**Background**
Builders of machine tools and robots need an AC servo motor with a built-in holding brake and position sensor for feed axes, some of them vertical. It bolts straight to the axis and runs from an existing amplifier in a separate cabinet.

**Goals**
- 23 N m continuously at stall, 2.8 kW, 1500 rpm; 147 N m peak for 1 s in every 40 s.
- Torque ripple of at most 5 %, peak to peak.
- 4.4 kN radial load at the shaft tip, with no thrust. Bearings last 15,000 h under it at a mean of 750 rpm.
- With no current, the brake holds 15 N m.
- 3000 pulses a turn, an index and four commutation signals.
- The sensor can be changed without disturbing the rotor.

**Constraints**
- Mounting: 174 mm square flange, four 13.5 mm holes on a 200 mm circle, pilot 114.3 mm (+0/-0.025), 3.2 mm high.
- Shaft end: plain, 35 mm (+0.01/-0), tip 79 mm ahead of the flange face.
- At most 470 mm behind the flange face and 140 mm above the axis. Apart from the connectors, the body stays within the flange's square.
- At most 48 kg.
- The machine's cables need receptacles MS3102A22-22P (power), 20-29P (signal) and 10SL-4P (brake), all on top.
- Supply: at most 185 V three-phase, 15 A continuous and 90 A peak; 90 V DC for the brake.
- Air at 0 to 40 °C, coolant splashes and metal dust, no forced cooling.
- 4,000 motors a year.
- The maker has a general motor works with machining, press, winding, plating and assembly shops. Its regular suppliers cover castings, forgings, extrusions, plastics, rubber, sheet metal, springs, gears, magnets and electronics.

---

**What the axis asks**

The radial load sizes the shaft and front bearing. Stall torque sizes the magnets, copper and cooling. Peak torque sizes the keys and tests the magnets. The 174 mm flange sets the width, so torque has to come from length.

**Fitting the torque into a 174 mm square**

1. **The stator core is the outer wall.** It is an octagon, 170 mm across flats and 150 mm long. A separate tube with a 5 mm wall would take 5 of the 11 mm of iron behind the slots and put a joint in the heat path. The octagon's corners hold four tie rods, which clamp the core and locate both brackets.

2. **Ferrite magnets stand as spokes between eight poles.** The winding has 96 turns a phase. At 142 V and 15 A, torque is √3 × 142 × 15 / 157 = 23.5 N m.
   - That voltage needs about 2.0 mWb a pole, or a gap field peaking near 0.49 T.
   - Ferrite on the rotor's surface has about 0.34 T at 100 °C and could give at most 4/π × 0.34 = 0.43 T.
   - Spokes feed each 43 mm pole from two 27.5 mm faces, so the magnets need only 0.25 T.
   - Rare-earth magnets would shorten the rotor, but the length limit does not call for it.

3. **The poles are carried by non-magnetic parts.** Eight stainless rods and two stainless end plates hold the stack. Magnetic steel plates would short the magnets' ends. Each plate has a key: half the peak torque is 73.5 N m, or 3.3 kN at 22.5 mm radius. On a straight flank of 8 × 3.5 mm that is 117 MPa.

4. **The rotor's halves are turned 2.5° apart.** With 36 slots and eight poles, slot ripple repeats every 5°, so the halves oppose each other. The rod holes stand 1.25° off the poles' middles, so one stamped sheet, turned over, makes both halves. The rotor is 110 mm across with a 0.6 mm gap.

**Carrying 4.4 kN at the tip**

5. **A 6309 in front, a 6206 behind.** Their centres are 333.5 mm apart and the tip is 103.5 mm ahead of the first.
   - Front: 4.4 × 437 / 333.5 = 5.77 kN. With a rating of 55.3 kN it lasts about 19,500 h at 750 rpm.
   - Rear: 1.37 kN. This bearing floats against a wave spring, so the shaft can grow.

6. **Steel liners hold the bearings in the aluminium.** At 110 °C the front seat grows about 106 × 10×10⁻⁶ × 90 = 0.095 mm more than its liner. The least interference is 0.10 mm. That leaves only 0.005 mm, so whether the liner keeps its grip under load, or needs a tighter fit, has still to be worked out.

7. **The shaft is C45, with a radius at both steps of its end.** Bending is 4400 × 76 / 4209 = 79 MPa at the 35 mm step and 4400 × 84.5 / 6283 = 59 MPa at the 40 mm step behind the seal. A sharp corner of 0.2 mm would raise the first to about 250 MPa. Radii of 1.5 and 1 mm hold the peaks to about 157 and 134 MPa, against some 200 MPa that ground C45 stands in reversed bending. The first radius ends level with the retainer's face, clear of the machine's coupling, and both are clear of the seal.

**A brake that closes without current**

8. **The brake sits in front, between bearing and core.** Behind the rear bearing, its dust would be next to the sensor. It would also shorten the bearing span by about 54 mm and raise the front load to 6.0 kN.

9. **Eight springs clamp a lined disc.** They give 105 N each, and the linings rub on two faces at a mean radius of 52 mm: 840 × 2 × 0.052 × 0.2 = 17.5 N m at a poor friction of 0.2, and 31 N m at 0.35. The disc floats on a splined hub.

10. **A 90 V, 0.45 A coil frees it over a 0.3 mm gap.** The inner pole covers 1304 mm² of the armature. At 1.6 T it pulls 1330 N by itself, against 885 N of spring force. Hot, on 81 V and over a gap worn to 0.4 mm, the estimate is 1200 N. Shims on the spacers set the gap.

**Keeping the sensor's gap while the shaft grows**

11. **The encoder has its own bearings.** Its mask stands 0.3 mm from a glass disc. If the rotor runs 40 K hotter than the body, the 355 mm of shaft behind the front bearing grows 0.16 mm more. With the disc fixed to the shaft and the mask on the bracket, the gap would widen by half. Here two preloaded 6803 bearings fix the gap, and a thin leaf spring stops the base from turning. Its slots give 3° of commutation trim each way.

**Heat, coolant and wiring**

12. **Heat leaves by the skin and the flange.** Copper carries 5.1 A/mm² at 15 A. With 3.6 kg of it hot, the loss is about 250 W, and the brake coil adds 40 W. The skin is about 0.24 m².

13. **Seals.** An oil seal closes the shaft, gaskets the receptacles, sponge the cap, and sealant the casting joints.

14. **All leads run inside.** Phase and earth leads of 6 mm² rise to the power receptacle on the rear bracket. Brake leads pass along the front housing. A thermostat on the end turns reports through the encoder board.

**Making**

- Brake housing: gravity die-cast A356, for its thick flange beside thin walls. Front and rear brackets and encoder base: pressure die-cast A380. All are machined where they mate.
- Stator and rotor sheets: stamped; 300 and 150 a motor justify progressive dies.
- Slot insulation: die-cut PPSU film, folded hot. Cap gasket and labels: die-cut.
- Brake springs: coiled from wire. Encoder board: etched and populated.
- Shaft, hubs, liners, rods, end plates, retainer, magnet body and spacers: turned, then ground, broached or hobbed where needed.
- Armature, counter plate, brake disc and leaf spring: laser-cut, with no tool to pay back at 4,000 a year.
- Cap: injection-moulded, with a slide for the connector pad.
- Bought: bearings, seal, magnets, winding wire, brake coil, linings, code disc, lamp, receptacles, keys, clips and screws.

**Assembly and service**

1. Stack the core on its tie rods. Insulate the slots, wind, tape and varnish. Bolt on both brackets.
2. Build the brake in its housing, with the disc on a splined mandrel until the springs clamp it.
3. Build the rotor and lower it into the brake. Fit the front bearing, circlip, retainer and seal.
4. Guide this front end into the stator on studs and a tail mandrel, against the magnets' pull. Bolt it from the flange face.
5. Fit the power and brake receptacles, then the encoder. Trim the encoder to the locked rotor, plug in and close the cap.

To change the encoder, remove the cap, the signal and thermostat plugs, the disc screw and two base screws. The rotor stays in place, and the new encoder is trimmed to it.

**Check against the brief**

The changes to core and magnets asked for below are not in the model that follows, and hold up its release.

- 23 N m, 2.8 kW, 1500 rpm: not met. Air alone, at 12 W/m²K, would leave the skin about 100 K above the room, so the machine's mounting face must take a good share. The encoder's plugs are good for 105 °C. That allows 65 K in a 40 °C room, so the core must use some of the spare 47 mm of length, with fewer, thicker turns. All 47 mm would bring about 49 kg and still leave 67 K on air alone, so the core must stop short of that and the mounting face take the rest. The core's length, its turns and wire, and the heat left to the mounting face have still to be worked out, and then tested. A skin this hot burns, so the rating label, still blank in the model, must carry a hot-surface sign, and the motor's instructions must require a vented guard round it on the machine. The machine's builders have yet to be asked for that guard.
- 147 N m peak: not met in a cold motor; to be tested in a warm one. The estimate is 90 A, the supply's limit. In a cold motor the magnets' corners may then be partly demagnetised. They need a ferrite of higher coercivity, chosen for 90 A at 0 °C; its flux must not fall, nor rise so far that the cold motor needs more than 185 V. Which grade does both has still to be worked out with the magnets' supplier.
- Supply of 185 V: to be tested; the estimate is 176 V with cold magnets. Stall takes 23 / 23.5 × 15 = 14.7 of the 15 A, and the peak all 90 A. The new core's turns must be worked out to stay within all three limits. Brake supply: met, the coil is wound for 90 V DC.
- Ripple of 5 %: to be tested.
- Bearing life: met for fatigue, with 19,500 h in front and over 60,000 h behind, against 15,000 h. Not shown for the grease: both bearings are sealed, and its life at their working temperature must be worked out before release.
- 4.4 kN on the shaft: to be tested. The estimate is 157 MPa at the 35 mm step and 134 MPa at the 40 mm step behind the seal. A break would drop a vertical axis, so fatigue there, in the front bearing's circlip groove and at the sharp 45 mm step behind that bearing must be calculated before release, and then tested.
- Brake, 15 N m: met at a friction of 0.2, with 17.5 N m; lining friction to be tested.
- Sensor signals: met, with 3000 lines, an index and four commutation tracks.
- Sensor change: met.
- Length behind the flange: met, 423 of 470 mm. Height: met, 123 of 140 mm. Width: met, 174 mm.
- Mass: met, 42 of 48 kg; the longer core may add at most 6 kg.
- Flange, shaft end and receptacles: met, drawn with the brief's sizes, limits and types; pilot and shaft end are gauged on every motor.
- Coolant and dust: to be tested.
- Trade-off: the brake can be reached only by taking the motor off the machine and drawing out the front end. A vertical axis must first be pinned or set down, as its brake leaves with the motor.

design.py (build123d, millimetres) builds the pieces and their assembly, and ends with product, the parts list, where each made piece names the folder of its shop programs. Its other words: bodies: what moves as one, the first standing still; joins: how the copies of a body hold; joints: a tree, each at 0 in the pose drawn; after: joints that move first; stops: copies that meet at the end of a range; springs: their two ends; cables: drawn only; order: each copy with the way it comes from, and how far; show: about six seconds of the product at work; stands: false if it is held, hung or bolted down; mounted: what a wall, door or bench holds; part_of: the larger machine; in_place: wound, tied or threaded where it sits; carries: the load of its use; yearly: how many are made in a year; spec: the ratings, loads, sizes and flows of such a product; drives: what moves each axis; tools: tool points with their payload; tolerances: datums, sizes and fits that matter, by piece. Part 1 of 3:

FILE: design.py
"""AC servo motor, 23 N m at stall, 1500 rpm, eight poles, with a front holding brake and an optical encoder.

Each piece is built with Z along the shaft, toward the rear, and Y toward the connectors.
A station is a distance behind the flange face.
"""

import math

from build123d import *


# Body
ACROSS = 170  # octagon, across flats
BOLT_R = 84.5  # all body bolts stand in the octagon's corners
TIE_ANGLE, BOLT_ANGLE = 22.5, 67.5
STOCK, POURED_STOCK = 0.6, 1.5  # on the machined faces of pressure and gravity die castings
BREAK = 0.5  # lead-in on bores and spigots
M5_CLEAR, M6_CLEAR = 5.5, 6.6
PITCH = {3: 0.5, 4: 0.7, 5: 0.8, 6: 1.0}
RIB, RIB_DRAFT = 3, 1.5
# Indents of a corner: the radius that it reaches in to, its width there and at the mouth, and the radii at both
BOLT_BOSS = (77, 11, 18, 4, 3)
POCKET = (77.5, 14, 15, 6, 4)
POCKET_BACK = (73.5, 18, 25, 7, 3)
HOUSING_BOSS, LAND = (75, 8, 14, 3, 3), (75, 11, 20, 3, 3)  # a land shuts the notch of the front bracket behind it

# Brake housing: the 174 square servo flange, pilot 114.3 +0/-0.025, four holes on a 200 circle
HOUSING_L, HOUSING_REAR, HOUSING_CORNER, HOUSING_DRAFT = 97, 166, 10, 0.7
FLANGE, FLANGE_CORNER, FLANGE_T = 174, 17, 10
LIP, LIP_T, BULGE_R = 171, 7, 8.7
BEAD_FRONT_R, BEAD_R, BEAD_BLEND = 8.4, 5.5, 3  # along the housing bolts
COLLAR_END, RAMP_END, RAMP_ANGLE = 17.5, 24, 21
EAR_W, EAR_T = 29, 18
FIXING_R, FIXING_D = 100, 13.5
PILOT_D, PILOT_H = 114.3, 3.2
BOLT_SINK_D, BOLT_SINK = 11, 10
STRIP_X, STRIP_TOP = 13, 86.5
HOUSING_ROOM, HOUSING_FLOOR = 159, 6
REGISTER_D, REGISTER_H = 153, 3
THREAD_D, THREAD_PITCH, THREAD_END = 108, 1.5, 8
RELIEF_D, RELIEF_END = 108.6, 11.5
SHOULDER_D = 80
BRAKE_BOSS_D, BRAKE_BOSS_TAP = 10, 13
EAR_CORE = 9.6

# Front bracket
FRONT_AT, FRONT_L = HOUSING_L, 35
NOTCH_W, NOTCH_L = 12, 7
FRONT_ROOM, FRONT_BORE, FRONT_WALL, FRONT_TAP = 161, 147, 4, 16
FRONT_PINS_MEET = 18

# Stator: 36 slots, two-layer lap winding over four slots
CORE_AT, CORE_L, SHEET_T, SHEET_CORNER = FRONT_AT + FRONT_L, 150, 0.5, 2
SHEETS = round(CORE_L / SHEET_T)
SLOTS, COIL_SPAN = 36, 4
BORE_R, TIP_R, SLOT_TOP, SLOT_BOTTOM, SLOT_CORNER = 55.6, 56.6, 57.4, 74, 1.5
SLOT_MOUTH, TOOTH_W = 2.6, 4.8
FILM_T, FILM_OVER, FILM_LAP = 0.25, 5, 3  # wedges and separators lap over the liner
FILM_L, LAYER_R = CORE_L + 2 * FILM_OVER, 67
COIL_STRAIGHT, COIL_SLANT, COIL_NOSE = 7, 15, 6
COIL_REACH = COIL_STRAIGHT + COIL_SLANT + COIL_NOSE
HEAD_INNER, HEAD_OUTER, HEAD_SPREAD = (58.2, 66.8), (67.6, 72.5), 0.8  # the layers of the end turns, pressed to size 3 clear of the castings
TAPE_T = 0.3
THERMOSTAT, SHEATH_T, SHEATH_OVER = (6, 14, 4), 0.5, 6
TIE_D, TIE_HOLE, TIE_END_D, TIE_OUT, TIE_TAP = 10, 10.1, 9, 5, 18

# Rating label, under a clear film
LABEL_W, LABEL_L, LABEL_T, LABEL_CORNER, LABEL_AT = 51, 53, 0.1, 1, 249.5
COVER_W, COVER_AT = 66, 247

# Rear bracket
REAR_AT, REAR_L, REAR_PARTING, REAR_CREST = CORE_AT + CORE_L, 92, 70, 171
REAR_DRAFT, PARTING_STEP = 0.6, 0.2
REAR_ROOM, REAR_WALL, REAR_HUB_AT, REAR_HUB_D = 162, 5, 66, 78
REAR_BORE, GROMMET_R, GROMMET_D = 50, 65, 10
EARTH_R, EARTH_ANGLE, EARTH_BOSS_D = 58, 180, 11
LUG_ANGLE, LUG_T, LUG_L, LUG_BARREL = 90, 1, 17, 5.6
CAP_TAP, BASE_TAP, EARTH_TAP, PAD_TAP = 13, 12, 12, 9
REAR_PINS_MEET, BOSS_AT, CAP_BOSS_D, SMALL_BOSS_D = 38, 74, 11, 9

# Cap
SPONGE_T, SPONGE_FITTED, SPONGE_BORE = 1.5, 1, 144
CAP_AT, CAP_L, CAP_FLANGE_T = REAR_AT + REAR_L + SPONGE_FITTED, 48, 5
SLEEVE_D, INSERT_D, INSERT_L, INSERT_TAP = 7, 4, 7, 5.5
CAP_ACROSS, CAP_WALL, CAP_DRAFT, CAP_EDGE, FLUTE_R = 160, 3, 1, 2.5, 7.5
CAP_PAD, CAP_PAD_T, CAP_CORNER = 86, 4.5, 4
PIP_D, PIP_H, PIP_CORE = 9, 1.5, 5  # in the flutes that have no screw

# Receptacles to MIL-C-5015: MS3102A10SL-4P, MS3102A22-22P and MS3102A20-29P
BLOCK_TOP, BLOCK_DRAFT, PORT_DEPTH, RECEPTACLE_T, INSERT_DEPTH = 100, 1.5, 24, 3, 14
BRAKE_PLUG = dict(at=84, pad=BLOCK_TOP, square=25.4, holes=18.26, shell=15.9, mouth=11.6, high=14.3, barrel=15.9, below=8, port=16.5, pin=1.6)
POWER_PLUG = dict(at=348, pad=BLOCK_TOP, square=41.3, holes=31.75, shell=34.9, mouth=31.4, high=19, barrel=31.8, below=10, port=35.5, pin=3.6)
SIGNAL_PLUG = dict(at=398, pad=CAP_PAD, square=38.1, holes=29.36, shell=31.75, mouth=28.2, high=19, barrel=28.6, below=10, port=30, pin=1.6)
RIM_W, RIM_H = 0.7, 0.5
BRAKE_PINS = [(-2.3, 0), (2.3, 0)]
POWER_PINS = [(x, y) for y in (-5, 5) for x in (-5, 5)]
CUP_L, GASKET_T, GASKET_FITTED = 5, 1, 0.8

# Bearings and seal
FRONT_BEARING, FRONT_BEARING_AT = (45, 100, 25), 12  # 6309
REAR_BEARING, REAR_BEARING_AT, WAVE_H = (30, 62, 16), 350, 3  # 6206
BEARING_FIT = 0.015  # m5 journals
FRONT_SEAT_D, REAR_SEAT_D = 106, 68  # in the castings
# Steel liners: bore, outside and length. They are drawn at their least interference, which keeps them tight in the aluminium to 110 C
LINER_OVER = 0.05  # on the bores; pressed in, the front one closes to a snug K7 to M7, and the rear one still lets its bearing slide
FRONT_LINER = (FRONT_BEARING[1] + LINER_OVER, FRONT_SEAT_D + 0.1, FRONT_BEARING[2])
REAR_LINER = (REAR_BEARING[1] + LINER_OVER, REAR_SEAT_D + 0.08, REAR_L - REAR_WALL - REAR_HUB_AT)
REAR_LINER_PILOT = (REAR_SEAT_D - 0.2, 8)  # diameter and length; it stands free beside the stiff rear wall, so that the bore closes evenly
SUPPORT_RING = (45.1, 55, 3)  # DIN 988
REAR_WAVE = (51, 61, 0.6)
SEAL, SEAL_AT = (40, 52, 7), -1
FRONT_CLIP, HUB_CLIP = (45, 42.5, 1.75, 1.85), (50, 47, 2, 2.15)  # DIN 471: shaft, groove, thickness, groove width

# Serrated safety washers: bore, outside and thickness for each screw size
LOCK = {3: (3.2, 5.5, 0.45), 4: (4.3, 7, 0.5), 5: (5.3, 9, 0.6)}
BASE_WASHER = (4.3, 9, 0.8)  # ISO 7089

# Bearing retainer
RETAINER_AT, RETAINER_T = -3, 10.5
RETAINER_NOSE, RETAINER_RECESS, RETAINER_LIP = 99, 88, 48
DIMPLE_RINGS, DIMPLES, DIMPLE_D, DIMPLE_DEPTH = (35, 46), 12, 4, 2
SCORE_R, SCORE_DEPTH = 49.5, 0.4

# Brake
BRAKE_AT, BRAKE_D, BRAKE_BORE, BRAKE_L, BRAKE_SPIGOT = 43, 144, 70, 30, 3
GROOVE_ID, GROOVE_OD, GROOVE_DEPTH = 88, 116, 22
BRAKE_R, MOUNT_ANGLE, SPACER_ANGLE = 65, 22.5, 67.5
MOUNT_SINK_D, MOUNT_SINK, SPACER_TAP = 9.5, 10, 15
LEAD_ANGLE, LEAD_AT, LEAD_HOLE = 101, 12, 5
SPRINGS, SPRING_D, SPRING_WIRE, SPRING_COILS, SPRING_FREE = 8, 8, 1.4, 8, 24.5
SPRING_POCKET_D, SPRING_POCKET = 8.5, 18
AIR_GAP, PLATE_T, ARMATURE_BORE, PLATE_BORE = 0.3, 5.8, 78, 82
SPACER_D, SPACER_EDGE, GUIDE_W = 9, 0.3, 9.2
BRAKE_SHIM = (5.1, 10, 0.5)  # DIN 988, picked from 0.1 to 1 to set the air gap, and thinned as the linings wear
DISC_D, DISC_T, LINING_ID, LINING_T = 118, 3, 90, 1.5  # it turns 1 clear of the shims, which keep it within reach of the hub's cone
ARMATURE_AT = BRAKE_AT + BRAKE_L + AIR_GAP
DISC_AT = ARMATURE_AT + PLATE_T + LINING_T
COUNTER_AT = DISC_AT + DISC_T + LINING_T
SPACER_L = COUNTER_AT - BRAKE_SHIM[2] - BRAKE_AT - BRAKE_L
HUB_AT, HUB_L, HUB_BORE, HUB_NECK, HUB_NECK_L, HUB_CONE = 63, 26, 50, 65, 8, 35
MODULE, TEETH, BACKLASH = 2, 36, 0.3
KEY_W, KEY_H, KEY_L, KEY_SEAT, KEYWAY = 14, 9, 22, 5.5, 3.8  # DIN 6885 A
SLIDING_KEYWAY_W = KEY_W + 0.05  # D10

# Rotor: eight ferrite spokes between crowned poles
POLES, ROTOR_R, CROWN_R, ROTOR_SHEET_T = 8, 55, 40, 1
ROTOR_SHEETS = round(CORE_L / ROTOR_SHEET_T)
POLE_ANGLE = 180 / POLES
# The stack's two halves stand a quarter of a slot pitch apart, so that their slot ripples cancel
HALF_SHEETS, POLE_SHIFT = ROTOR_SHEETS // 2, 360 / SLOTS / 8
MAGNET_T, MAGNET_H, MAGNET_L, MAGNET_PITCH = 18, 27.5, 74.5, CORE_L // 2
MAGNET_TOP, MAGNET_GLUE, POLE_LIP = 52, 0.1, 1.5
ROTOR_BORE_R, LINK_R, LINK_L, LINK_W = 22.8, 24, 1.5, 1
ROD_R, ROD_D, ROD_HOLE, ROD_END_D, ROD_SHORT = 44, 8, 8.1, 7, 0.4
ROD_TIGHT, ROD_PLAY, TIGHT = 0.03, 0.05, 0.04
END_PLATE_D, END_PLATE_T, END_HUB_D, END_HUB_L, ROTOR_SEAT, COLLAR_D = 108, 10, 66, 26, 45, 58
NUT_AT, NUT_D, NUT_FACE, NUT_L, NUT_PITCH, NUT_SLOT = REAR_AT + END_HUB_L, 65, 54, 13, 1.5, (5, 6)  # KMK 9
NUT_RELIEF, NUT_THREAD_END = (42.7, NUT_AT - 1, NUT_AT + 2), NUT_AT + NUT_L + 2
WAIST_D, WAIST_RAMP = 44, 2  # the shaft between the end plates' seats

# Encoder: it rides on the shaft's tail in bearings of its own, and a leaf spring keeps it from turning
BASE_AT, BASE_D, BASE_T = REAR_AT + REAR_L + 2, 104, 4
CODE_BEARING, CODE_WAVE, CODE_CLIP = (17, 26, 5), (22, 25.6, 0.2), (17, 16.2, 1, 1.1)  # 6803, DIN 471 groove
CODE_CLIP_D = 19.5  # a ring without lugs, which bears on the inner ring alone
BASE_SEAT, BASE_HUB_D, BASE_LIP_D, BASE_LIP_T = 2 * CODE_BEARING[2] + WAVE_H, 34, 24, 1.5
LEAF_R, LEAF_W, LEAF_T, LEAF_PAD, LEAF_ANGLE, LEAF_SLOT, LEAF_SWING = 57, 6, 0.3, 9, 22.5, 4.5, 6
BASE_EAR_H, M3_CLEAR = 6, 3.2
LEAF_AT = BASE_AT + BASE_EAR_H
STANDOFF = (4.3, 8, LEAF_AT - REAR_AT - REAR_L)
POST_R, POST_ANGLE, POST_D, POST_H, POST_TAP = 45, 45, 7, 21.2, 8
TRACK_R, LAMP_D, LAMP_L, LAMP_BOSS_W, LAMP_BOSS_H, LAMP_SLOT = 31, 12, 12, 19, 16, 4
MASK_W, MASK_T, MASK_CORNER, MASK_PLAY, MASK_SUNK, MASK_GAP = 14, 1, 2, 0.05, 0.7, 0.3
CODE_D, CODE_BORE, CODE_SPIGOT, CODE_FLAT, CODE_T = 76, 20, 19.9, 9, 2
CODE_AT = BASE_AT + LAMP_BOSS_H + MASK_T + MASK_GAP
CODE_HUB_AT, CODE_HUB_L, CODE_HUB_BORE, CODE_HUB_DEPTH = REAR_BEARING_AT + REAR_BEARING[2] + 1, 31, 12, 28
CODE_JOURNAL, CODE_SHOULDER_D, CODE_SHOULDER_L, CODE_FLANGE_D = CODE_BEARING[0] + 0.01, 19.5, 2, 32
DOWEL_D, DOWEL_L, DOWEL_SUNK, DOWEL_AT = 3, 8, 6, CODE_HUB_AT + 3  # ISO 8745, in line with the rotor's keys
BOARD_AT, BOARD_D, BOARD_BORE, BOARD_T = BASE_AT + POST_H, 102, 26, 1.6
SOCKET_R, SOCKET_W, SOCKET_H, PLUG_H = 42, 6.3, 6.4, 2  # Molex Milli-Grid
SIGNAL_WAYS, LAMP_WAYS, THERMOSTAT_WAYS = 18, 6, 4

# Shaft: 35 x 79 end, DIN 332 centre
TIP_AT, TIP_D, STEP_AT, MARK_AT, MARK_W, MARK_DEPTH = -79, 35, -1.5, -70, 0.8, 0.2
STEP_RADII = {TIP_D: 1.5, SEAL[0]: 1}  # against fatigue, where these diameters meet a shoulder; the first ends level with the retainer's face
CENTRE_D, CENTRE_PILOT, CENTRE_DEPTH = 6.7, 3.15, 8
TAIL_AT, TAIL_TAP = 394, 15
SLIP, SPIGOT_PLAY = 0.02, 0.1  # taken off a shaft that is pushed in by hand, and off a spigot
SHAFT_STEPS = [  # diameter, and the station where it ends behind the seal
    (TIP_D, STEP_AT),
    (SEAL[0], SEAL_AT + SEAL[2] + 0.5),
    (FRONT_BEARING[0] + BEARING_FIT, FRONT_BEARING_AT + FRONT_BEARING[2] + SUPPORT_RING[2]),
    (HUB_BORE - SLIP, HUB_AT + HUB_L),
    (COLLAR_D, CORE_AT - END_HUB_L),
    (ROTOR_SEAT - SLIP, NUT_RELIEF[1]),
    (ROTOR_SEAT, NUT_THREAD_END),
    (38, REAR_BEARING_AT),
    (REAR_BEARING[0] + BEARING_FIT, CODE_HUB_AT),
    (CODE_HUB_BORE - SLIP, TAIL_AT),
]
SHAFT_GROOVES = [  # bottom diameter, from, to
    (TIP_D - 2 * MARK_DEPTH, MARK_AT - MARK_W / 2, MARK_AT + MARK_W / 2),
    (FRONT_CLIP[1], FRONT_BEARING_AT - FRONT_CLIP[3], FRONT_BEARING_AT),
    (HUB_CLIP[1], HUB_AT - HUB_CLIP[3], HUB_AT),
    NUT_RELIEF,
]
KEYS = [  # diameter and station of the keys under the brake hub and the rotor's end plates
    (HUB_BORE, HUB_AT + HUB_L / 2),
    (ROTOR_SEAT, CORE_AT - KEY_L / 2 - 1),
    (ROTOR_SEAT, REAR_AT + KEY_L / 2 + 1),
]

AXIS_HEIGHT = FLANGE / 2
UP = (Align.CENTER, Align.CENTER, Align.MIN)
DOWN = (Align.CENTER, Align.CENTER, Align.MAX)


def tan(angle):
    return math.tan(math.radians(angle))


def polar(r, angle):
    return r * math.cos(math.radians(angle)), r * math.sin(math.radians(angle))


def circle_of(r, count, start=0):
    return [polar(r, start + 360 * k / count) for k in range(count)]


def square_of(pitch):
    return [(x * pitch / 2, y * pitch / 2) for x, y in ((-1, -1), (1, -1), (1, 1), (-1, 1))]


SIGNAL_PINS = [(0, 0), *circle_of(5.2, 5, 90), *circle_of(10, 11, 90 + 180 / 11)]


def rounded_corner(before, point, after):
    """Where the arc that rounds a corner (x, y, radius) starts, has its middle and ends; a plain corner stays one point."""
    corner = Vector(point[:2])
    if len(point) < 3:
        return [corner]
    a, b = ((Vector(p[:2]) - corner).normalized() for p in (before, after))
    half = math.acos(a.dot(b)) / 2
    reach, depth = point[2] / math.tan(half), point[2] / math.sin(half) - point[2]
    return [corner + a * reach, corner + (a + b).normalized() * depth, corner + b * reach]


def outline(points, plane=Plane.XY):
    """A closed sketch through (x, y) or (x, y, corner radius)."""
    corners = [rounded_corner(points[k - 1], p, points[(k + 1) % len(points)]) for k, p in enumerate(points)]
    with BuildSketch(plane) as sketch:
        with BuildLine():
            for last, corner in zip(corners[-1:] + corners, corners):
                if (corner[0] - last[-1]).length > 1e-6:
                    Line(last[-1], corner[0])
                if len(corner) == 3:
                    ThreePointArc(*corner)
        make_face()
    return sketch.sketch


def turned_by(points, angle):
    c, s = polar(1, angle)
    return [(x * c - y * s, x * s + y * c, *rest) for x, y, *rest in points]


def mirrored(points):
    """An outline that is symmetric about X, from its upper half."""
    return [(x, -y, *rest) for x, y, *rest in points] + points[::-1]


def section(points):
    """Half an axial section through (radius, z), to be revolved."""
    return outline(points, Plane.XZ)


def sharp_corners(sketch):
    """The vertices of a sketch at which its outline has a kink."""
    found = []
    for vertex in sketch.vertices():
        ways = [e.tangent_at(end) for e in sketch.edges() for end in (0, 1) if (e.position_at(end) - Vector(vertex)).length < 1e-5]
        if len(ways) == 2 and abs(ways[0].dot(ways[1])) < 0.999:
            found.append(vertex)
    return found


def inside_edges(part, where, kink=0.5):
    """The inside corners of a part whose middles pass a test of (x, y, z); kink is the sine of the least angle that counts."""
    sides = {}
    for face in part.faces():
        for edge in face.edges():
            if where(*(edge @ 0.5)):
                sides.setdefault(edge, []).append((face.normal_at(edge @ 0.5), edge % 0.5))
    return [edge for edge, ((normal, along), *other) in sides.items() if other and normal.cross(along).dot(other[0][0]) > kink]


def octagon_points(across, corner, at_ties=None, at_bolts=None):
    """The body's outline. Its corners at the tie rods or at the bolts may be indented, for a pocket or a boss."""
    tip, points = across / 2 / math.cos(math.pi / 8), []
    for k in range(8):
        shape = [(tip, 0, corner)]
        if indent := (at_bolts if k % 2 else at_ties):
            reach, foot, mouth, foot_r, mouth_r = indent
            shape = mirrored([(tip - mouth / 2 * tan(22.5), mouth / 2, mouth_r), (reach, foot / 2, foot_r)])
        points += turned_by(shape, TIE_ANGLE + 45 * k)
    return points


def octagon(across, corner, z=0, at_ties=None, at_bolts=None):
    return outline(octagon_points(across, corner, at_ties, at_bolts), Plane.XY.offset(z))


def tap_drill_depth(size, depth):
    return depth + 3 * PITCH[size]


def tapped_hole(size, depth):
    """A blind metric thread that runs down from z = 0, with its mouth and the drill's point."""
    core, deep = (size - PITCH[size]) / 2, tap_drill_depth(size, depth)
    with BuildPart() as hole:
        revolve(section([(0, 0), (size / 2 + 0.2, 0), (size / 2, -0.2), (size / 2, -depth), (core, -depth), (core, -deep), (0, -deep - core / tan(70))]), Axis.Z)
    return hole.part


def core_pin(d, start, end):
    """A cored hole from its mouth at start to its small end, with the draft that a pin of that length needs."""
    fall = abs(end - start) * tan(9.5 / math.sqrt(abs(end - start)))
    with BuildPart() as pin:
        revolve(section([(0, start), (d / 2, start), (d / 2 - fall, end), (0, end)]), Axis.Z)
    return pin.part


def dowel_seat(relief):
    """The reamed seat for a tie rod's end, down from z = 0; it is drilled so much deeper."""
    r, depth = TIE_END_D / 2, TIE_OUT + 1
    floor = [(r - 0.1, -depth), (r - 0.1, -depth - relief)] if relief else []
    with BuildPart() as hole:
        revolve(section([(0, 0), (r + 0.3, 0), (r, -0.3), (r, -depth), *floor, (0, -depth - (relief or r / tan(59)))]), Axis.Z)
    return hole.part


def facing_front(z):
    return Plane(origin=(0, 0, z), x_dir=(1, 0, 0), z_dir=(0, 0, -1))


def pad_plane(plug, piece_at, lift=0):
    """The face that a receptacle sits on, in the coordinates of the piece that starts at that station."""
    return Plane(origin=(0, plug["pad"] + lift, plug["at"] - piece_at), x_dir=(1, 0, 0), z_dir=(0, 1, 0))


def connector_block(plug, piece_at, foot, stock):
    """The raised block under a receptacle, as cast."""
    with BuildPart() as block:
        with BuildSketch(pad_plane(plug, piece_at, foot - plug["pad"])):
            side = plug["square"] + 2 * (plug["pad"] - foot) * tan(BLOCK_DRAFT)
            RectangleRounded(side, side, 3.5)
        extrude(amount=plug["pad"] - foot + stock, taper=BLOCK_DRAFT)
    return block.part


def connector_port(plug, piece_at, stock):
    """The cored way for the leads under a receptacle."""
    with BuildPart() as port:
        with BuildSketch(pad_plane(plug, piece_at, stock)):
            Circle(plug["port"] / 2 + (plug["below"] + stock) * tan(2))
        extrude(amount=-PORT_DEPTH - stock, taper=2)
    return port.part


def ribs(r0, r1, z, height):
    """Eight radial ribs toward the octagon's corners, standing on z."""
    with BuildPart() as star:
        with BuildSketch(Plane.XY.offset(z)):
            with PolarLocations((r0 + r1) / 2, 8, TIE_ANGLE):
                Rectangle(r1 - r0, RIB + 2 * abs(height) * tan(RIB_DRAFT))
        extrude(amount=height, taper=RIB_DRAFT)
    return star.part


def beads(z0, r0, z1, r1):
    """The swellings of the four corners in which the housing bolts run."""
    with BuildPart() as part:
        with Locations((0, 0, z0)), PolarLocations(BOLT_R, 4, BOLT_ANGLE):
            Cone(r0, r1, z1 - z0, align=UP, rotation=(0, 0, 180))
    return part.part


def housing_casting():
    seat_r, seat_end, stock = FRONT_SEAT_D / 2, FRONT_BEARING_AT + FRONT_BEARING[2], POURED_STOCK
    hub_top, thread_r = BRAKE_AT + stock, (THREAD_D - THREAD_PITCH) / 2 - stock
    with BuildPart() as part:
        # Flange: the die parts at the step between lip and band
        with BuildSketch(Plane.XY.offset(LIP_T)):
            RectangleRounded(LIP + 0.5, LIP + 0.5, FLANGE_CORNER - 1)
        extrude(amount=-LIP_T - stock, taper=2)
        with Locations((0, 0, LIP_T)), PolarLocations(BOLT_R, 4, BOLT_ANGLE):
            Cone(BULGE_R - 0.3, BULGE_R, LIP_T + stock, align=DOWN)
        with BuildSketch(Plane.XY.offset(LIP_T)):
            RectangleRounded(FLANGE, FLANGE, FLANGE_CORNER)
        extrude(amount=FLANGE_T - LIP_T, taper=2)
        # Collar, ramp and shell
        extrude(octagon(FLANGE, HOUSING_CORNER + 1.5, LIP_T), amount=COLLAR_END - LIP_T, taper=2)
        collar = FLANGE - 2 * (COLLAR_END - LIP_T) * tan(2)
        extrude(octagon(collar, HOUSING_CORNER + 1.5 - (FLANGE - collar) / 2, COLLAR_END), amount=RAMP_END - COLLAR_END + 1, taper=RAMP_ANGLE)
        shell = HOUSING_REAR + 2 * (HOUSING_L - LIP_T) * tan(HOUSING_DRAFT)
        with BuildPart() as body:
            extrude(octagon(shell, HOUSING_CORNER, LIP_T), amount=HOUSING_L + stock - LIP_T, taper=HOUSING_DRAFT)
            add(beads(LIP_T, BEAD_FRONT_R, HOUSING_L + stock, BEAD_R))
            fillet(inside_edges(body.part, lambda x, y, z: z > LIP_T + 1, 0.1), BEAD_BLEND)
        # Ears round the fixing holes
        with BuildPart() as ears:
            with BuildSketch(Plane.XY.offset(FLANGE_T - 1)):
                with PolarLocations(FIXING_R - 10, 4, 45):
                    SlotCenterToCenter(20, EAR_W + 1)
            extrude(amount=EAR_T - FLANGE_T + 1, taper=5)
            fillet(ears.edges().group_by(Axis.Z)[-1], 1.5)
        # Brake connector block, with two ribs that run from it to the collar
        add(connector_block(BRAKE_PLUG, 0, HOUSING_REAR / 2 - 1, stock))
        for side in (-1, 1):
            foot = HOUSING_REAR / 2 - 1
            rib = [(side * STRIP_X - 2.2, foot), (side * STRIP_X + 2.2, foot), (side * STRIP_X + 0.9, STRIP_TOP, 0.6), (side * STRIP_X - 0.9, STRIP_TOP, 0.6)]
            extrude(outline(rib, Plane.XY.offset(COLLAR_END - 1)), amount=HOUSING_L + stock - COLLAR_END + 1, dir=(0, 0, 1))
        fillet(inside_edges(part.part, lambda x, y, z: abs(x) < STRIP_X + 4 and y > 0 and z > COLLAR_END + 0.5), 1)
        # Room for the brake, with a bolt boss or a land for the register in each corner
        room = octagon(HOUSING_ROOM, 3, HOUSING_L + stock, LAND, HOUSING_BOSS)
        with BuildPart(mode=Mode.SUBTRACT) as hollow:
            extrude(room, amount=HOUSING_FLOOR - HOUSING_L - stock, taper=1)
            fillet(hollow.edges().group_by(Axis.Z)[0], 1.2)
        add(connector_port(BRAKE_PLUG, 0, stock), mode=Mode.SUBTRACT)
        revolve(section([
            (0, -PILOT_H - stock), (PILOT_D / 2 + stock, -PILOT_H - stock), (PILOT_D / 2 + stock + 0.2, -stock, 1.5), (PILOT_D / 2 + 5, -stock), (0, 0),
        ]), Axis.Z)
        # Bearing hub, ribs and brake bosses
        with BuildPart() as hub:
            revolve(section([
                (0, 0), (BOLT_R - 3, 0), (BOLT_R - 3, HOUSING_FLOOR), (seat_r + 6.5, HOUSING_FLOOR, 2), (seat_r + 4.5, hub_top), (0, hub_top),
            ]), Axis.Z)
            add(ribs(seat_r + 2, BOLT_R - 4, HOUSING_FLOOR - 1, 30))
            with BuildSketch(Plane.XY.offset(HOUSING_FLOOR - 1)):
                with PolarLocations((seat_r + BRAKE_R) / 2, 4, MOUNT_ANGLE):
                    SlotCenterToCenter(BRAKE_R - seat_r, BRAKE_BOSS_D + 2 * (hub_top - HOUSING_FLOOR) * tan(1))
            extrude(amount=hub_top - HOUSING_FLOOR + 1, taper=1)
            fillet(inside_edges(hub.part, lambda x, y, z: z > 0), 1)
        revolve(section([
            (0, -PILOT_H - stock), (thread_r, -PILOT_H - stock), (seat_r - stock - 1, seat_end - stock, 1),
            (SHOULDER_D / 2 - stock, seat_end - stock), (SHOULDER_D / 2 - stock - 0.3, hub_top), (0, hub_top),
        ]), Axis.Z, mode=Mode.SUBTRACT)
        with PolarLocations(FIXING_R, 4, 45):
            add([core_pin(EAR_CORE, z, LIP_T) for z in (-stock, EAR_T)], mode=Mode.SUBTRACT)
    return part.part


def make_brake_housing():
    seat_r, seat_end, core_r = FRONT_SEAT_D / 2, FRONT_BEARING_AT + FRONT_BEARING[2], THREAD_D / 2
    with BuildPart() as part:
        add(housing_casting())
        # Flange face and pilot
        revolve(section([
            (0, -10), (FLANGE, -10), (FLANGE, 0), (PILOT_D / 2, 0), (PILOT_D / 2, BREAK - PILOT_H), (PILOT_D / 2 - BREAK, -PILOT_H), (0, -PILOT_H),
        ]), Axis.Z, mode=Mode.SUBTRACT)
        # Retainer thread M108 x 1.5, the liner's seat and the bearing's shoulder
        revolve(section([
            (0, -PILOT_H), (core_r + 0.2, -PILOT_H), (core_r, 0.2 - PILOT_H), (core_r, THREAD_END), (RELIEF_D / 2, THREAD_END), (RELIEF_D / 2, RELIEF_END),
            (seat_r + BREAK, RELIEF_END), (seat_r, RELIEF_END + BREAK), (seat_r, seat_end), (SHOULDER_D / 2, seat_end),
            (SHOULDER_D / 2, BRAKE_AT - BREAK), (SHOULDER_D / 2 + BREAK, BRAKE_AT), (BRAKE_D / 2, BRAKE_AT), (BRAKE_D / 2, BRAKE_AT + 3), (0, BRAKE_AT + 3),
        ]), Axis.Z, mode=Mode.SUBTRACT)
        # Rear face and register
        revolve(section([
            (0, HOUSING_L - REGISTER_H - 1), (REGISTER_D / 2, HOUSING_L - REGISTER_H - 1), (REGISTER_D / 2, HOUSING_L - BREAK),
            (REGISTER_D / 2 + BREAK, HOUSING_L), (FLANGE, HOUSING_L), (FLANGE, HOUSING_L + 5), (0, HOUSING_L + 5),
        ]), Axis.Z, mode=Mode.SUBTRACT)
        with PolarLocations(FIXING_R, 4, 45):
            Cylinder(FIXING_D / 2, EAR_T, align=UP, mode=Mode.SUBTRACT)
        with PolarLocations(BOLT_R, 4, BOLT_ANGLE):
            Cylinder(BOLT_SINK_D / 2, BOLT_SINK, align=UP, mode=Mode.SUBTRACT)
            Cylinder(M6_CLEAR / 2, HOUSING_L, align=UP, mode=Mode.SUBTRACT)
        with Locations((0, 0, BRAKE_AT)), PolarLocations(BRAKE_R, 4, MOUNT_ANGLE):
            add(tapped_hole(5, BRAKE_BOSS_TAP), mode=Mode.SUBTRACT)
        with Locations(pad_plane(BRAKE_PLUG, 0)):
            Box(50, 50, 5, align=UP, mode=Mode.SUBTRACT)
            with Locations(*square_of(BRAKE_PLUG["holes"])):
                add(tapped_hole(3, PAD_TAP), mode=Mode.SUBTRACT)
    return part.part


def front_bracket_casting():
    spigot_r = REGISTER_D / 2 + STOCK - 0.1
    with BuildPart() as part:
        loft([octagon(HOUSING_REAR, HOUSING_CORNER - 1.5, -STOCK), octagon(ACROSS, SHEET_CORNER, FRONT_L + STOCK)], ruled=True)
        add(beads(-STOCK, BEAD_R, FRONT_L, BEAD_R + FRONT_L * tan(1)))
        # Notches for the heads of the core bolts
        with BuildSketch(Plane.XY.offset(-STOCK)):
            with PolarLocations(BOLT_R + 10, 4, TIE_ANGLE):
                SlotCenterToCenter(20, NOTCH_W)
        extrude(amount=NOTCH_L + STOCK, taper=3, mode=Mode.SUBTRACT)
        fillet(inside_edges(part.part, lambda x, y, z: abs(z - NOTCH_L) < 0.01), 0.5)
        # Room for the end turns, and the spigot
        room = octagon(FRONT_ROOM, 3, FRONT_L + STOCK, BOLT_BOSS, BOLT_BOSS)
        with BuildPart(mode=Mode.SUBTRACT) as hollow:
            extrude(room, amount=FRONT_WALL - FRONT_L - STOCK, taper=1.8)
            fillet(hollow.edges().group_by(Axis.Z)[0], 1)
        revolve(section([(0, -REGISTER_H - STOCK), (spigot_r, -REGISTER_H - STOCK), (spigot_r + 0.2, -STOCK, 0.5), (spigot_r + 0.8, -STOCK), (0, 0)]), Axis.Z)
        revolve(section([
            (0, -REGISTER_H - STOCK), (FRONT_BORE / 2 + 0.5, -REGISTER_H - STOCK), (FRONT_BORE / 2, FRONT_WALL), (0, FRONT_WALL),
        ]), Axis.Z, mode=Mode.SUBTRACT)
        # Cored holes
        with PolarLocations(BOLT_R, 4, TIE_ANGLE):
            add([core_pin(6, NOTCH_L, FRONT_PINS_MEET), core_pin(6.3, FRONT_L + STOCK, FRONT_PINS_MEET)], mode=Mode.SUBTRACT)
        with PolarLocations(BOLT_R, 4, BOLT_ANGLE):
            add([core_pin(4.7, -STOCK, FRONT_PINS_MEET), core_pin(6.6, FRONT_L + STOCK, FRONT_PINS_MEET)], mode=Mode.SUBTRACT)
    return part.part


def make_front_bracket():
    spigot_r = (REGISTER_D - SPIGOT_PLAY) / 2
    with BuildPart() as part:
        add(front_bracket_casting())
        revolve(section([
            (0, -10), (FLANGE, -10), (FLANGE, 0), (spigot_r, 0), (spigot_r, BREAK - REGISTER_H), (spigot_r - BREAK, -REGISTER_H), (0, -REGISTER_H),
        ]), Axis.Z, mode=Mode.SUBTRACT)
        split(bisect_by=Plane.XY.offset(FRONT_L), keep=Keep.BOTTOM)
        with PolarLocations(BOLT_R, 4, TIE_ANGLE):
            Cylinder(M6_CLEAR / 2, FRONT_L, align=UP, mode=Mode.SUBTRACT)
            with Locations((0, 0, FRONT_L)):
                add(dowel_seat(1), mode=Mode.SUBTRACT)
        with PolarLocations(BOLT_R, 4, BOLT_ANGLE), Locations(facing_front(0)):
            add(tapped_hole(6, FRONT_TAP), mode=Mode.SUBTRACT)
    return part.part


def rear_bracket_casting():
    floor, seat_r = REAR_L - REAR_WALL, REAR_SEAT_D / 2
    step, hub_at = REAR_PARTING - 5, REAR_HUB_AT - STOCK
    with BuildPart() as part:
        # Shell: the die parts where the bolt pockets begin
        extrude(octagon(REAR_CREST, SHEET_CORNER + 1, REAR_PARTING), amount=-REAR_PARTING - STOCK, taper=REAR_DRAFT)
        back = octagon(REAR_CREST - 2 * PARTING_STEP, SHEET_CORNER + 1, REAR_PARTING, POCKET)
        extrude(back, amount=REAR_L + STOCK - REAR_PARTING, taper=1.5)
        add(connector_block(POWER_PLUG, REAR_AT, ACROSS / 2 - 2, STOCK))
        # Room for the end turns and leads
        extrude(octagon(REAR_ROOM, 3, -STOCK, BOLT_BOSS), amount=step + STOCK, taper=1, mode=Mode.SUBTRACT)
        inner = REAR_ROOM - 2 * (step + STOCK) * tan(1)
        room = octagon(inner, 3 - (REAR_ROOM - inner) / 2, step, POCKET_BACK)
        with BuildPart(mode=Mode.SUBTRACT) as hollow:
            extrude(room, amount=floor - step, taper=2)
            fillet(hollow.edges().group_by(Axis.Z)[-1], 1.5)
        add(connector_port(POWER_PLUG, REAR_AT, STOCK), mode=Mode.SUBTRACT)
        # Bearing hub, ribs, and bosses for the cap, the encoder and the earth screw
        revolve(section([
            (0, hub_at), (REAR_HUB_D / 2 - 0.5, hub_at), (REAR_HUB_D / 2, floor, 2), (REAR_HUB_D / 2 + 3, floor), (REAR_HUB_D / 2 + 3, floor + 1), (0, floor + 1),
        ]), Axis.Z)
        add(ribs(seat_r + 2, POCKET[0] - 1, floor + 1, -14))
        with BuildSketch(Plane.XY.offset(floor + 1)):
            with PolarLocations(LEAF_R, 2, LEAF_ANGLE):
                Circle(SMALL_BOSS_D / 2)
            with PolarLocations(BOLT_R, 4, BOLT_ANGLE):
                Circle(CAP_BOSS_D / 2)
        extrude(amount=BOSS_AT - floor - 1, taper=2)
        with BuildSketch(Plane.XY.offset(floor + 1)):
            with Locations(polar(EARTH_R, EARTH_ANGLE)):
                Circle(EARTH_BOSS_D / 2)
        extrude(amount=hub_at - floor - 1, taper=2)
        fillet(inside_edges(part.part, lambda x, y, z: z > REAR_PARTING + 2 and math.hypot(x, y) < POCKET[0] + 0.5 and y < POCKET[0] - 1.5), 0.8)
        revolve(section([
            (0, hub_at), (seat_r - STOCK, hub_at), (seat_r - STOCK - 0.6, floor - STOCK, 1), (REAR_BORE / 2 - STOCK, floor - STOCK),
            (REAR_BORE / 2 - STOCK - 0.3, REAR_L + STOCK), (0, REAR_L + STOCK),
        ]), Axis.Z, mode=Mode.SUBTRACT)
        # Cored holes
        with PolarLocations(BOLT_R, 4, TIE_ANGLE):
            add([core_pin(TIE_END_D - 0.7, -STOCK, TIE_OUT), *[core_pin(M6_CLEAR - 0.5, z, REAR_PINS_MEET) for z in (TIE_OUT, REAR_PARTING)]], mode=Mode.SUBTRACT)
        with PolarLocations(BOLT_R, 4, BOLT_ANGLE):
            add(core_pin(3.7, REAR_L + STOCK, REAR_L - CAP_TAP + 3), mode=Mode.SUBTRACT)
        with Locations(polar(EARTH_R, EARTH_ANGLE)):
            add([core_pin(3.9, hub_at, REAR_HUB_AT + EARTH_TAP - 3), core_pin(EARTH_BOSS_D - 4, REAR_L + STOCK, floor - 3)], mode=Mode.SUBTRACT)
    return part.part


def make_rear_bracket():
    floor, seat_r, faced_r = REAR_L - REAR_WALL, REAR_SEAT_D / 2, EARTH_R + EARTH_BOSS_D / 2
    with BuildPart() as part:
        add(rear_bracket_casting())
        split(bisect_by=Plane.XY, keep=Keep.TOP)
        split(bisect_by=Plane.XY.offset(REAR_L), keep=Keep.BOTTOM)
        # The liner's seat; hub and earth boss are faced in one cut and stay free of paint
        revolve(section([
            (0, REAR_HUB_AT - 2), (faced_r, REAR_HUB_AT - 2), (faced_r, REAR_HUB_AT), (seat_r + 1, REAR_HUB_AT), (seat_r, REAR_HUB_AT + 1),
            (seat_r, floor), (REAR_BORE / 2, floor), (REAR_BORE / 2, REAR_L - BREAK), (REAR_BORE / 2 + BREAK, REAR_L), (0, REAR_L),
        ]), Axis.Z, mode=Mode.SUBTRACT)
        with PolarLocations(BOLT_R, 4, TIE_ANGLE):
            Cylinder(M6_CLEAR / 2, REAR_PARTING, align=UP, mode=Mode.SUBTRACT)
            with Locations(facing_front(0)):
                add(dowel_seat(0), mode=Mode.SUBTRACT)
        with Locations((0, 0, REAR_L)):
            with PolarLocations(BOLT_R, 4, BOLT_ANGLE):
                add(tapped_hole(5, CAP_TAP), mode=Mode.SUBTRACT)
            with PolarLocations(LEAF_R, 2, LEAF_ANGLE):
                add(tapped_hole(4, BASE_TAP), mode=Mode.SUBTRACT)
            with Locations((GROMMET_R, 0)):
                Cylinder(GROMMET_D / 2, REAR_WALL, align=DOWN, mode=Mode.SUBTRACT)
        with Locations(polar(EARTH_R, EARTH_ANGLE)), Locations(facing_front(REAR_HUB_AT)):
            add(tapped_hole(5, EARTH_TAP), mode=Mode.SUBTRACT)
        with Locations(pad_plane(POWER_PLUG, REAR_AT)):
            Box(60, 60, 5, align=UP, mode=Mode.SUBTRACT)
            with Locations(*square_of(POWER_PLUG["holes"])):
                add(tapped_hole(3, PAD_TAP), mode=Mode.SUBTRACT)
    return part.part


def liner_nose(outside, length, pilot):
    """(radius, z) from the end of a liner's press fit to its leading face, over its pilot if it has one."""
    rim, (pilot_d, pilot_l) = outside / 2, pilot or (outside, 0)
    step = [(rim, length - pilot_l), (pilot_d / 2, length - pilot_l + 1)] if pilot else []
    return [*step, (pilot_d / 2, length - 1), (pilot_d / 2 - BREAK, length)]


def make_liner(bore, outside, length, pilot=None):
    """It is pressed in with z = length ahead, and its bore then closes to the bearing's size."""
    r, rim = bore / 2, outside / 2
    with BuildPart() as part:
        revolve(section([(r, 1), (r + BREAK, 0), (rim, 0), *liner_nose(outside, length, pilot), (r, length)]), Axis.Z)
    return part.part


def cap_outline(inset, pad, z):
    """The fluted outline of the cap with its connector pad, inset from the outside."""
    with BuildSketch(Plane.XY.offset(z)) as sketch:
        RegularPolygon(CAP_ACROSS / 2 - inset, 8, major_radius=False, rotation=22.5)
        Rectangle(60, pad, align=(Align.CENTER, Align.MIN))
        with PolarLocations(BOLT_R, 8, TIE_ANGLE):
            Circle(FLUTE_R + inset, mode=Mode.SUBTRACT)
        with Locations(polar(BOLT_R, BOLT_ANGLE), polar(BOLT_R, 180 - BOLT_ANGLE)):
            Rectangle(2 * (FLUTE_R + inset), 20, align=(Align.CENTER, Align.MIN), mode=Mode.SUBTRACT)
        fillet(sharp_corners(sketch), 4.5 - inset * 0.7)
    return sketch.sketch


def make_cap():
    fall = CAP_L * tan(CAP_DRAFT)
    with BuildPart() as part:
        extrude(cap_outline(0, CAP_PAD + fall, 0), amount=CAP_L, taper=CAP_DRAFT)
        fillet(part.edges().group_by(Axis.Z)[-1], CAP_EDGE)
        split(bisect_by=pad_plane(SIGNAL_PLUG, CAP_AT), keep=Keep.BOTTOM)
        extrude(octagon(ACROSS, CAP_CORNER), amount=CAP_FLANGE_T, taper=2)
        fillet(inside_edges(part.part, lambda x, y, z: abs(z - CAP_FLANGE_T) < 0.01), 0.5)
        with BuildPart() as pips:
            with Locations((0, 0, CAP_FLANGE_T)), PolarLocations(BOLT_R, 4, TIE_ANGLE):
                Cone(PIP_D / 2, PIP_D / 2 - 0.15, PIP_H, align=UP)
            fillet(pips.edges().group_by(Axis.Z)[-1], 0.5)
        with PolarLocations(BOLT_R, 4, TIE_ANGLE):
            Cone(PIP_CORE / 2, PIP_CORE / 2 - 0.15, CAP_FLANGE_T + PIP_H - CAP_WALL, align=UP, mode=Mode.SUBTRACT)  # cored from below
        with BuildPart(mode=Mode.SUBTRACT) as hollow:
            extrude(cap_outline(CAP_WALL, CAP_PAD - CAP_PAD_T + fall, 0), amount=CAP_L - CAP_WALL, taper=CAP_DRAFT)
            fillet(hollow.edges().group_by(Axis.Z)[-1], 1)
        with PolarLocations(BOLT_R, 4, BOLT_ANGLE):
            Cylinder(SLEEVE_D / 2, CAP_FLANGE_T, align=UP, mode=Mode.SUBTRACT)  # for the sleeves under the screws
        with Locations(pad_plane(SIGNAL_PLUG, CAP_AT)):
            Cone(SIGNAL_PLUG["port"] / 2, SIGNAL_PLUG["port"] / 2 + 0.15, CAP_PAD_T + 1, align=DOWN, mode=Mode.SUBTRACT)
            with Locations(*square_of(SIGNAL_PLUG["holes"])):
                Cylinder(INSERT_D / 2, CAP_PAD_T + 1, align=DOWN, mode=Mode.SUBTRACT)  # for M3 heat-set inserts
    return part.part


def make_cap_gasket():
    with BuildPart() as part:
        with BuildSketch():
            add(octagon(ACROSS, CAP_CORNER))
            Circle(SPONGE_BORE / 2, mode=Mode.SUBTRACT)
            with PolarLocations(BOLT_R, 4, BOLT_ANGLE):
                Circle(SLEEVE_D / 2, mode=Mode.SUBTRACT)
        extrude(amount=SPONGE_T)
    return part.part


def make_rating_label():
    with BuildPart() as part:
        with BuildSketch():
            RectangleRounded(LABEL_W, LABEL_L, LABEL_CORNER)
        extrude(amount=LABEL_T)
    return part.part


def make_label_film():
    with BuildPart() as part:
        with BuildSketch():
            RectangleRounded(COVER_W, COVER_W, LABEL_CORNER)
        extrude(amount=LABEL_T)
    return part.part


def slot_half(r, inset=0):
    """Half the width of a stator slot between parallel teeth."""
    pitch = 180 / SLOTS
    return r * tan(pitch) - (TOOTH_W / 2 + inset) / math.cos(math.radians(pitch))


def slot_points():
    return mirrored([(BORE_R - 2, SLOT_MOUTH / 2), (TIP_R, SLOT_MOUTH / 2), (SLOT_TOP, slot_half(SLOT_TOP)), (SLOT_BOTTOM, slot_half(SLOT_BOTTOM), SLOT_CORNER)])


def make_stator_sheet():
    slot = outline(slot_points())
    with BuildPart() as part:
        with BuildSketch():
            add(octagon(ACROSS, SHEET_CORNER))
            Circle(BORE_R, mode=Mode.SUBTRACT)
            with PolarLocations(0, SLOTS):
                add(slot, mode=Mode.SUBTRACT)
            with PolarLocations(BOLT_R, 4, TIE_ANGLE):
                Circle(TIE_HOLE / 2, mode=Mode.SUBTRACT)
        extrude(amount=SHEET_T)
    return part.part


def slot_fill(r0, r1, inset, corner=0):
    """What fills a slot between two radii, inset from the teeth."""
    return outline(mirrored([(r0, slot_half(r0, inset)), (r1, slot_half(r1, inset), *([corner] if corner else []))]))


def folded_film(back, tips, inset, bend):
    """A strip of insulation folded to a channel: its back lies at one radius of the slot, and its legs run along the teeth to another."""
    way = math.copysign(FILM_T, tips - back)
    outside = mirrored([(tips, slot_half(tips, inset)), (back, slot_half(back, inset), bend + FILM_T)])
    inside = mirrored([(tips + way, slot_half(tips + way, inset + FILM_T)), (back + way, slot_half(back + way, inset + FILM_T), bend)])
    with BuildPart() as part:
        extrude(outline(outside), amount=FILM_L, dir=(0, 0, 1))
        extrude(outline(inside), amount=FILM_L, dir=(0, 0, 1), mode=Mode.SUBTRACT)
    return part.part


LINER_FOLD = (SLOT_BOTTOM, SLOT_TOP, 0, SLOT_CORNER - FILM_T)
WEDGE_FOLD = (SLOT_TOP, SLOT_TOP + FILM_LAP, FILM_T, FILM_T)
SEPARATOR_FOLD = (LAYER_R + FILM_T, LAYER_R + FILM_T - FILM_LAP, FILM_T, FILM_T)


def make_slot_liner():
    return folded_film(*LINER_FOLD)


def make_slot_wedge():
    return folded_film(*WEDGE_FOLD)


def make_layer_separator():
    return folded_film(*SEPARATOR_FOLD)

def make_coil():
    """One diamond coil of eight turns; its sides lie in the inner and the outer layer, four slots apart."""
    turn, corner, reach = COIL_SPAN * 180 / SLOTS, SLOT_CORNER - FILM_T, COIL_STRAIGHT + COIL_SLANT
    inner = slot_fill(SLOT_TOP + FILM_T, LAYER_R, 3 * FILM_T), slot_fill(*HEAD_INNER, FILM_T), -turn
    outer = slot_fill(LAYER_R + FILM_T, SLOT_BOTTOM - FILM_T, FILM_T, corner), slot_fill(*HEAD_OUTER, -HEAD_SPREAD, corner), turn
    with BuildPart() as part:
        for side, head, angle in (inner, outer):
            end = ((head, reach, 0), (head, reach - COIL_SLANT / 2, angle / 2), (head, COIL_STRAIGHT, angle), (side, FILM_OVER, angle))
            stations = [*[(shape, -z, a) for shape, z, a in end], *[(shape, CORE_L + z, a) for shape, z, a in end[::-1]]]
            loft([shape.moved(Location((0, 0, z), a)) for shape, z, a in stations], ruled=True)
        nose = slot_fill(HEAD_INNER[0], HEAD_OUTER[1], -HEAD_SPREAD, corner)
        extrude(nose.moved(Location((0, 0, -reach))), amount=-COIL_NOSE)
        extrude(nose.moved(Location((0, 0, CORE_L + reach))), amount=COIL_NOSE)
    return part.part


def make_phase_tape():
    return ring(2 * LAYER_R, 2 * (LAYER_R + FILM_T), COIL_STRAIGHT + COIL_SLANT - FILM_OVER)


def make_head_tape():
    """It binds the end turns, and covers them toward the castings."""
    return ring(2 * HEAD_OUTER[1], 2 * (HEAD_OUTER[1] + TAPE_T), COIL_SLANT + COIL_NOSE)


TIE_L, TIE_END_L = CORE_L + 2 * TIE_OUT, TIE_OUT + 0.5


def make_tie_rod():
    end_r = (TIE_END_D - SLIP) / 2
    half = [(end_r - 0.3, 0), (end_r, 0.3), (end_r, TIE_END_L), (TIE_D / 2, TIE_END_L + BREAK)]
    with BuildPart() as part:
        revolve(section([(0, 0), *half, *[(r, TIE_L - z) for r, z in half[::-1]], (0, TIE_L)]), Axis.Z)
        with Locations(facing_front(0), (0, 0, TIE_L)):
            add(tapped_hole(6, TIE_TAP), mode=Mode.SUBTRACT)
    return part.part


def shaft_profile(stock=None):
    """(radius, station) from tip to tail: each step has a lead-in at an end that stands above its neighbour, and none at a shoulder. stock: what is left on the radius for grinding, by diameter."""
    points, start = [], TIP_AT
    for k, (d, end) in enumerate(SHAFT_STEPS):
        r = d / 2 + (stock or {}).get(d, 0)
        lead = (r - d / 2 + BREAK) * (2 if d > 30 else 1)
        rises = k == 0 or SHAFT_STEPS[k - 1][0] < d - BREAK
        falls = k == len(SHAFT_STEPS) - 1 or SHAFT_STEPS[k + 1][0] < d - BREAK
        points += [(d / 2 - BREAK, start), (r, start + lead)] if rises else [(r, start)]
        points += [(r, end - lead), (d / 2 - BREAK, end)] if falls else [(r, end, STEP_RADII[d]) if d in STEP_RADII else (r, end)]
        start = end
    return points


def key_plane(d, station):
    """The floor of a keyseat."""
    return Plane(origin=(0, d / 2 - KEY_SEAT, station), x_dir=(0, 0, 1), z_dir=(0, 1, 0))


def waist_points():
    """The shaft is thinner under the stack, so that the front end plate slides only on the two seats."""
    r = ROTOR_SEAT / 2 + BREAK
    return [(r, CORE_AT), (WAIST_D / 2, CORE_AT + 2 * WAIST_RAMP), (WAIST_D / 2, REAR_AT - 2 * WAIST_RAMP), (r, REAR_AT)]


def dowel_plane():
    """The floor of the dowel's hole in the tail."""
    return Plane(origin=(0, CODE_HUB_BORE / 2 - DOWEL_SUNK, DOWEL_AT), x_dir=(0, 0, 1), z_dir=(0, 1, 0))


def make_shaft():
    cone = (CENTRE_D - CENTRE_PILOT) / 2 / tan(30)
    with BuildPart() as part:
        revolve(section([
            (0, TIP_AT + CENTRE_DEPTH + CENTRE_PILOT / 2 / tan(59)), (CENTRE_PILOT / 2, TIP_AT + CENTRE_DEPTH), (CENTRE_PILOT / 2, TIP_AT + cone), (CENTRE_D / 2, TIP_AT),
            *shaft_profile(), (0, TAIL_AT),
        ]), Axis.Z)
        for d, start, end in SHAFT_GROOVES:
            revolve(section([(d / 2, start), (COLLAR_D, start), (COLLAR_D, end), (d / 2, end)]), Axis.Z, mode=Mode.SUBTRACT)
        revolve(section(waist_points()), Axis.Z, mode=Mode.SUBTRACT)
        # M5 centre in the tail, which also takes the encoder screw
        with Locations((0, 0, TAIL_AT)):
            add(tapped_hole(5, TAIL_TAP), mode=Mode.SUBTRACT)
            Cone(0, CENTRE_D / 2, CENTRE_D / 2 / tan(30), align=DOWN, mode=Mode.SUBTRACT)
        # Keyseats, and the hole for the dowel that clocks the encoder to them
        with Locations(dowel_plane()):
            Cylinder(DOWEL_D / 2, DOWEL_L, align=UP, mode=Mode.SUBTRACT)
        for key in KEYS:
            with BuildSketch(key_plane(*key)):
                SlotOverall(KEY_L, KEY_W)
            extrude(amount=KEY_H, mode=Mode.SUBTRACT)
    return part.part


def window_points():
    """A magnet's window: lips at the rim, and thin links that join the poles at the bore."""
    half = MAGNET_T / 2 + MAGNET_GLUE
    link = lambda r: turned_by([(r, -LINK_W / 2)], POLE_ANGLE)[0]
    return mirrored([
        (LINK_R, 2), (*link(LINK_R), 0.5), (*link(LINK_R + LINK_L), 0.5), (MAGNET_TOP - MAGNET_H, half),
        (MAGNET_TOP, half), (MAGNET_TOP, half - POLE_LIP), (ROTOR_R + 2, half - POLE_LIP),
    ])


def crown_points():
    """The rotor's rim: each pole is crowned more than the bore, for an even torque."""
    return [(*p, CROWN_R) for p in circle_of(ROTOR_R - CROWN_R + CROWN_R / math.cos(math.pi / POLES), POLES)]


def make_rotor_sheet():
    """Its rod holes stand off the poles' middles; turned over, the same sheet gives the rear half its shift."""
    window = outline(window_points())
    with BuildPart() as part:
        with BuildSketch():
            add(outline(crown_points()))
            Circle(ROTOR_BORE_R, mode=Mode.SUBTRACT)
            with PolarLocations(0, POLES, POLE_ANGLE):
                add(window, mode=Mode.SUBTRACT)
            with PolarLocations(ROD_R, POLES, POLE_SHIFT):
                Circle(ROD_HOLE / 2, mode=Mode.SUBTRACT)
        extrude(amount=ROTOR_SHEET_T)
    return part.part


def make_magnet():
    with BuildPart() as part:
        Box(MAGNET_H, MAGNET_T, MAGNET_L, align=UP)
    return part.part


ROD_L = CORE_L + 2 * END_PLATE_T


def make_rotor_rod():
    """Its front end is pressed in to the shoulder. Its rear end slips in, and that shoulder stands back, so that the nut clamps the stack."""
    r, front, rear, shoulder = ROD_D / 2, (ROD_END_D + ROD_TIGHT) / 2, (ROD_END_D - ROD_PLAY) / 2, END_PLATE_T + CORE_L - ROD_SHORT
    with BuildPart() as part:
        revolve(section([
            (0, 0), (front - BREAK, 0), (front, BREAK), (front, END_PLATE_T), (r, END_PLATE_T),
            (r, shoulder), (rear, shoulder), (rear, ROD_L - BREAK), (rear - BREAK, ROD_L), (0, ROD_L),
        ]), Axis.Z)
    return part.part


def make_rotor_end_plate():
    bore, rim, hub = ROTOR_SEAT / 2, END_PLATE_D / 2, END_HUB_D / 2
    with BuildPart() as part:
        revolve(section([
            (bore, BREAK), (bore + BREAK, 0), (rim - BREAK, 0), (rim, BREAK), (rim, END_PLATE_T - BREAK), (rim - BREAK, END_PLATE_T), (hub, END_PLATE_T),
            (hub, END_HUB_L - BREAK), (hub - BREAK, END_HUB_L), (bore + 1, END_HUB_L), (bore, END_HUB_L - 1),
        ]), Axis.Z)
        with PolarLocations(ROD_R, POLES, POLE_ANGLE):
            Cylinder(ROD_END_D / 2, END_PLATE_T, align=UP, mode=Mode.SUBTRACT)
            Cone(ROD_END_D / 2 + 0.3, ROD_END_D / 2, 0.3, align=UP, mode=Mode.SUBTRACT)
        Box(bore + KEYWAY, SLIDING_KEYWAY_W, END_HUB_L, align=(Align.MIN, Align.CENTER, Align.MIN), mode=Mode.SUBTRACT)
    return part.part


def make_rotor_nut():
    """A slotted lock nut, which clamps the end plates and the stack against the shaft's collar."""
    bore, rim = ROTOR_SEAT / 2, NUT_D / 2
    with BuildPart() as part:
        revolve(section([(bore, 0), (NUT_FACE / 2, 0), (rim, 2), (rim, NUT_L), (bore, NUT_L)]), Axis.Z)
        with PolarLocations(rim, 4):
            Box(*NUT_SLOT, NUT_L, align=UP, mode=Mode.SUBTRACT)
    return part.part


RETAINER_L, SEAL_SEAT = FRONT_BEARING_AT - RETAINER_AT, SEAL_AT + SEAL[2] - RETAINER_AT


def make_bearing_retainer():
    rim, seal = THREAD_D / 2, SEAL[1] / 2
    with BuildPart() as part:
        revolve(section([
            (seal, 1), (seal + BREAK, 0), (rim - 1, 0), (rim, 1), (rim, RETAINER_T - 1), (rim - 1, RETAINER_T), (RETAINER_NOSE / 2, RETAINER_T),
            (RETAINER_NOSE / 2, RETAINER_L - BREAK), (RETAINER_NOSE / 2 - BREAK, RETAINER_L), (RETAINER_RECESS / 2, RETAINER_L),
            (RETAINER_RECESS / 2, RETAINER_T), (RETAINER_LIP / 2, RETAINER_T), (RETAINER_LIP / 2, SEAL_SEAT), (seal, SEAL_SEAT),
        ]), Axis.Z)
        revolve(section([(SCORE_R - SCORE_DEPTH, 0), (SCORE_R + SCORE_DEPTH, 0), (SCORE_R, SCORE_DEPTH)]), Axis.Z, mode=Mode.SUBTRACT)
        # Dimples for the pin spanner
        for r in DIMPLE_RINGS:
            with PolarLocations(r, DIMPLES):
                Cylinder(DIMPLE_D / 2, DIMPLE_DEPTH, align=UP, mode=Mode.SUBTRACT)
    return part.part
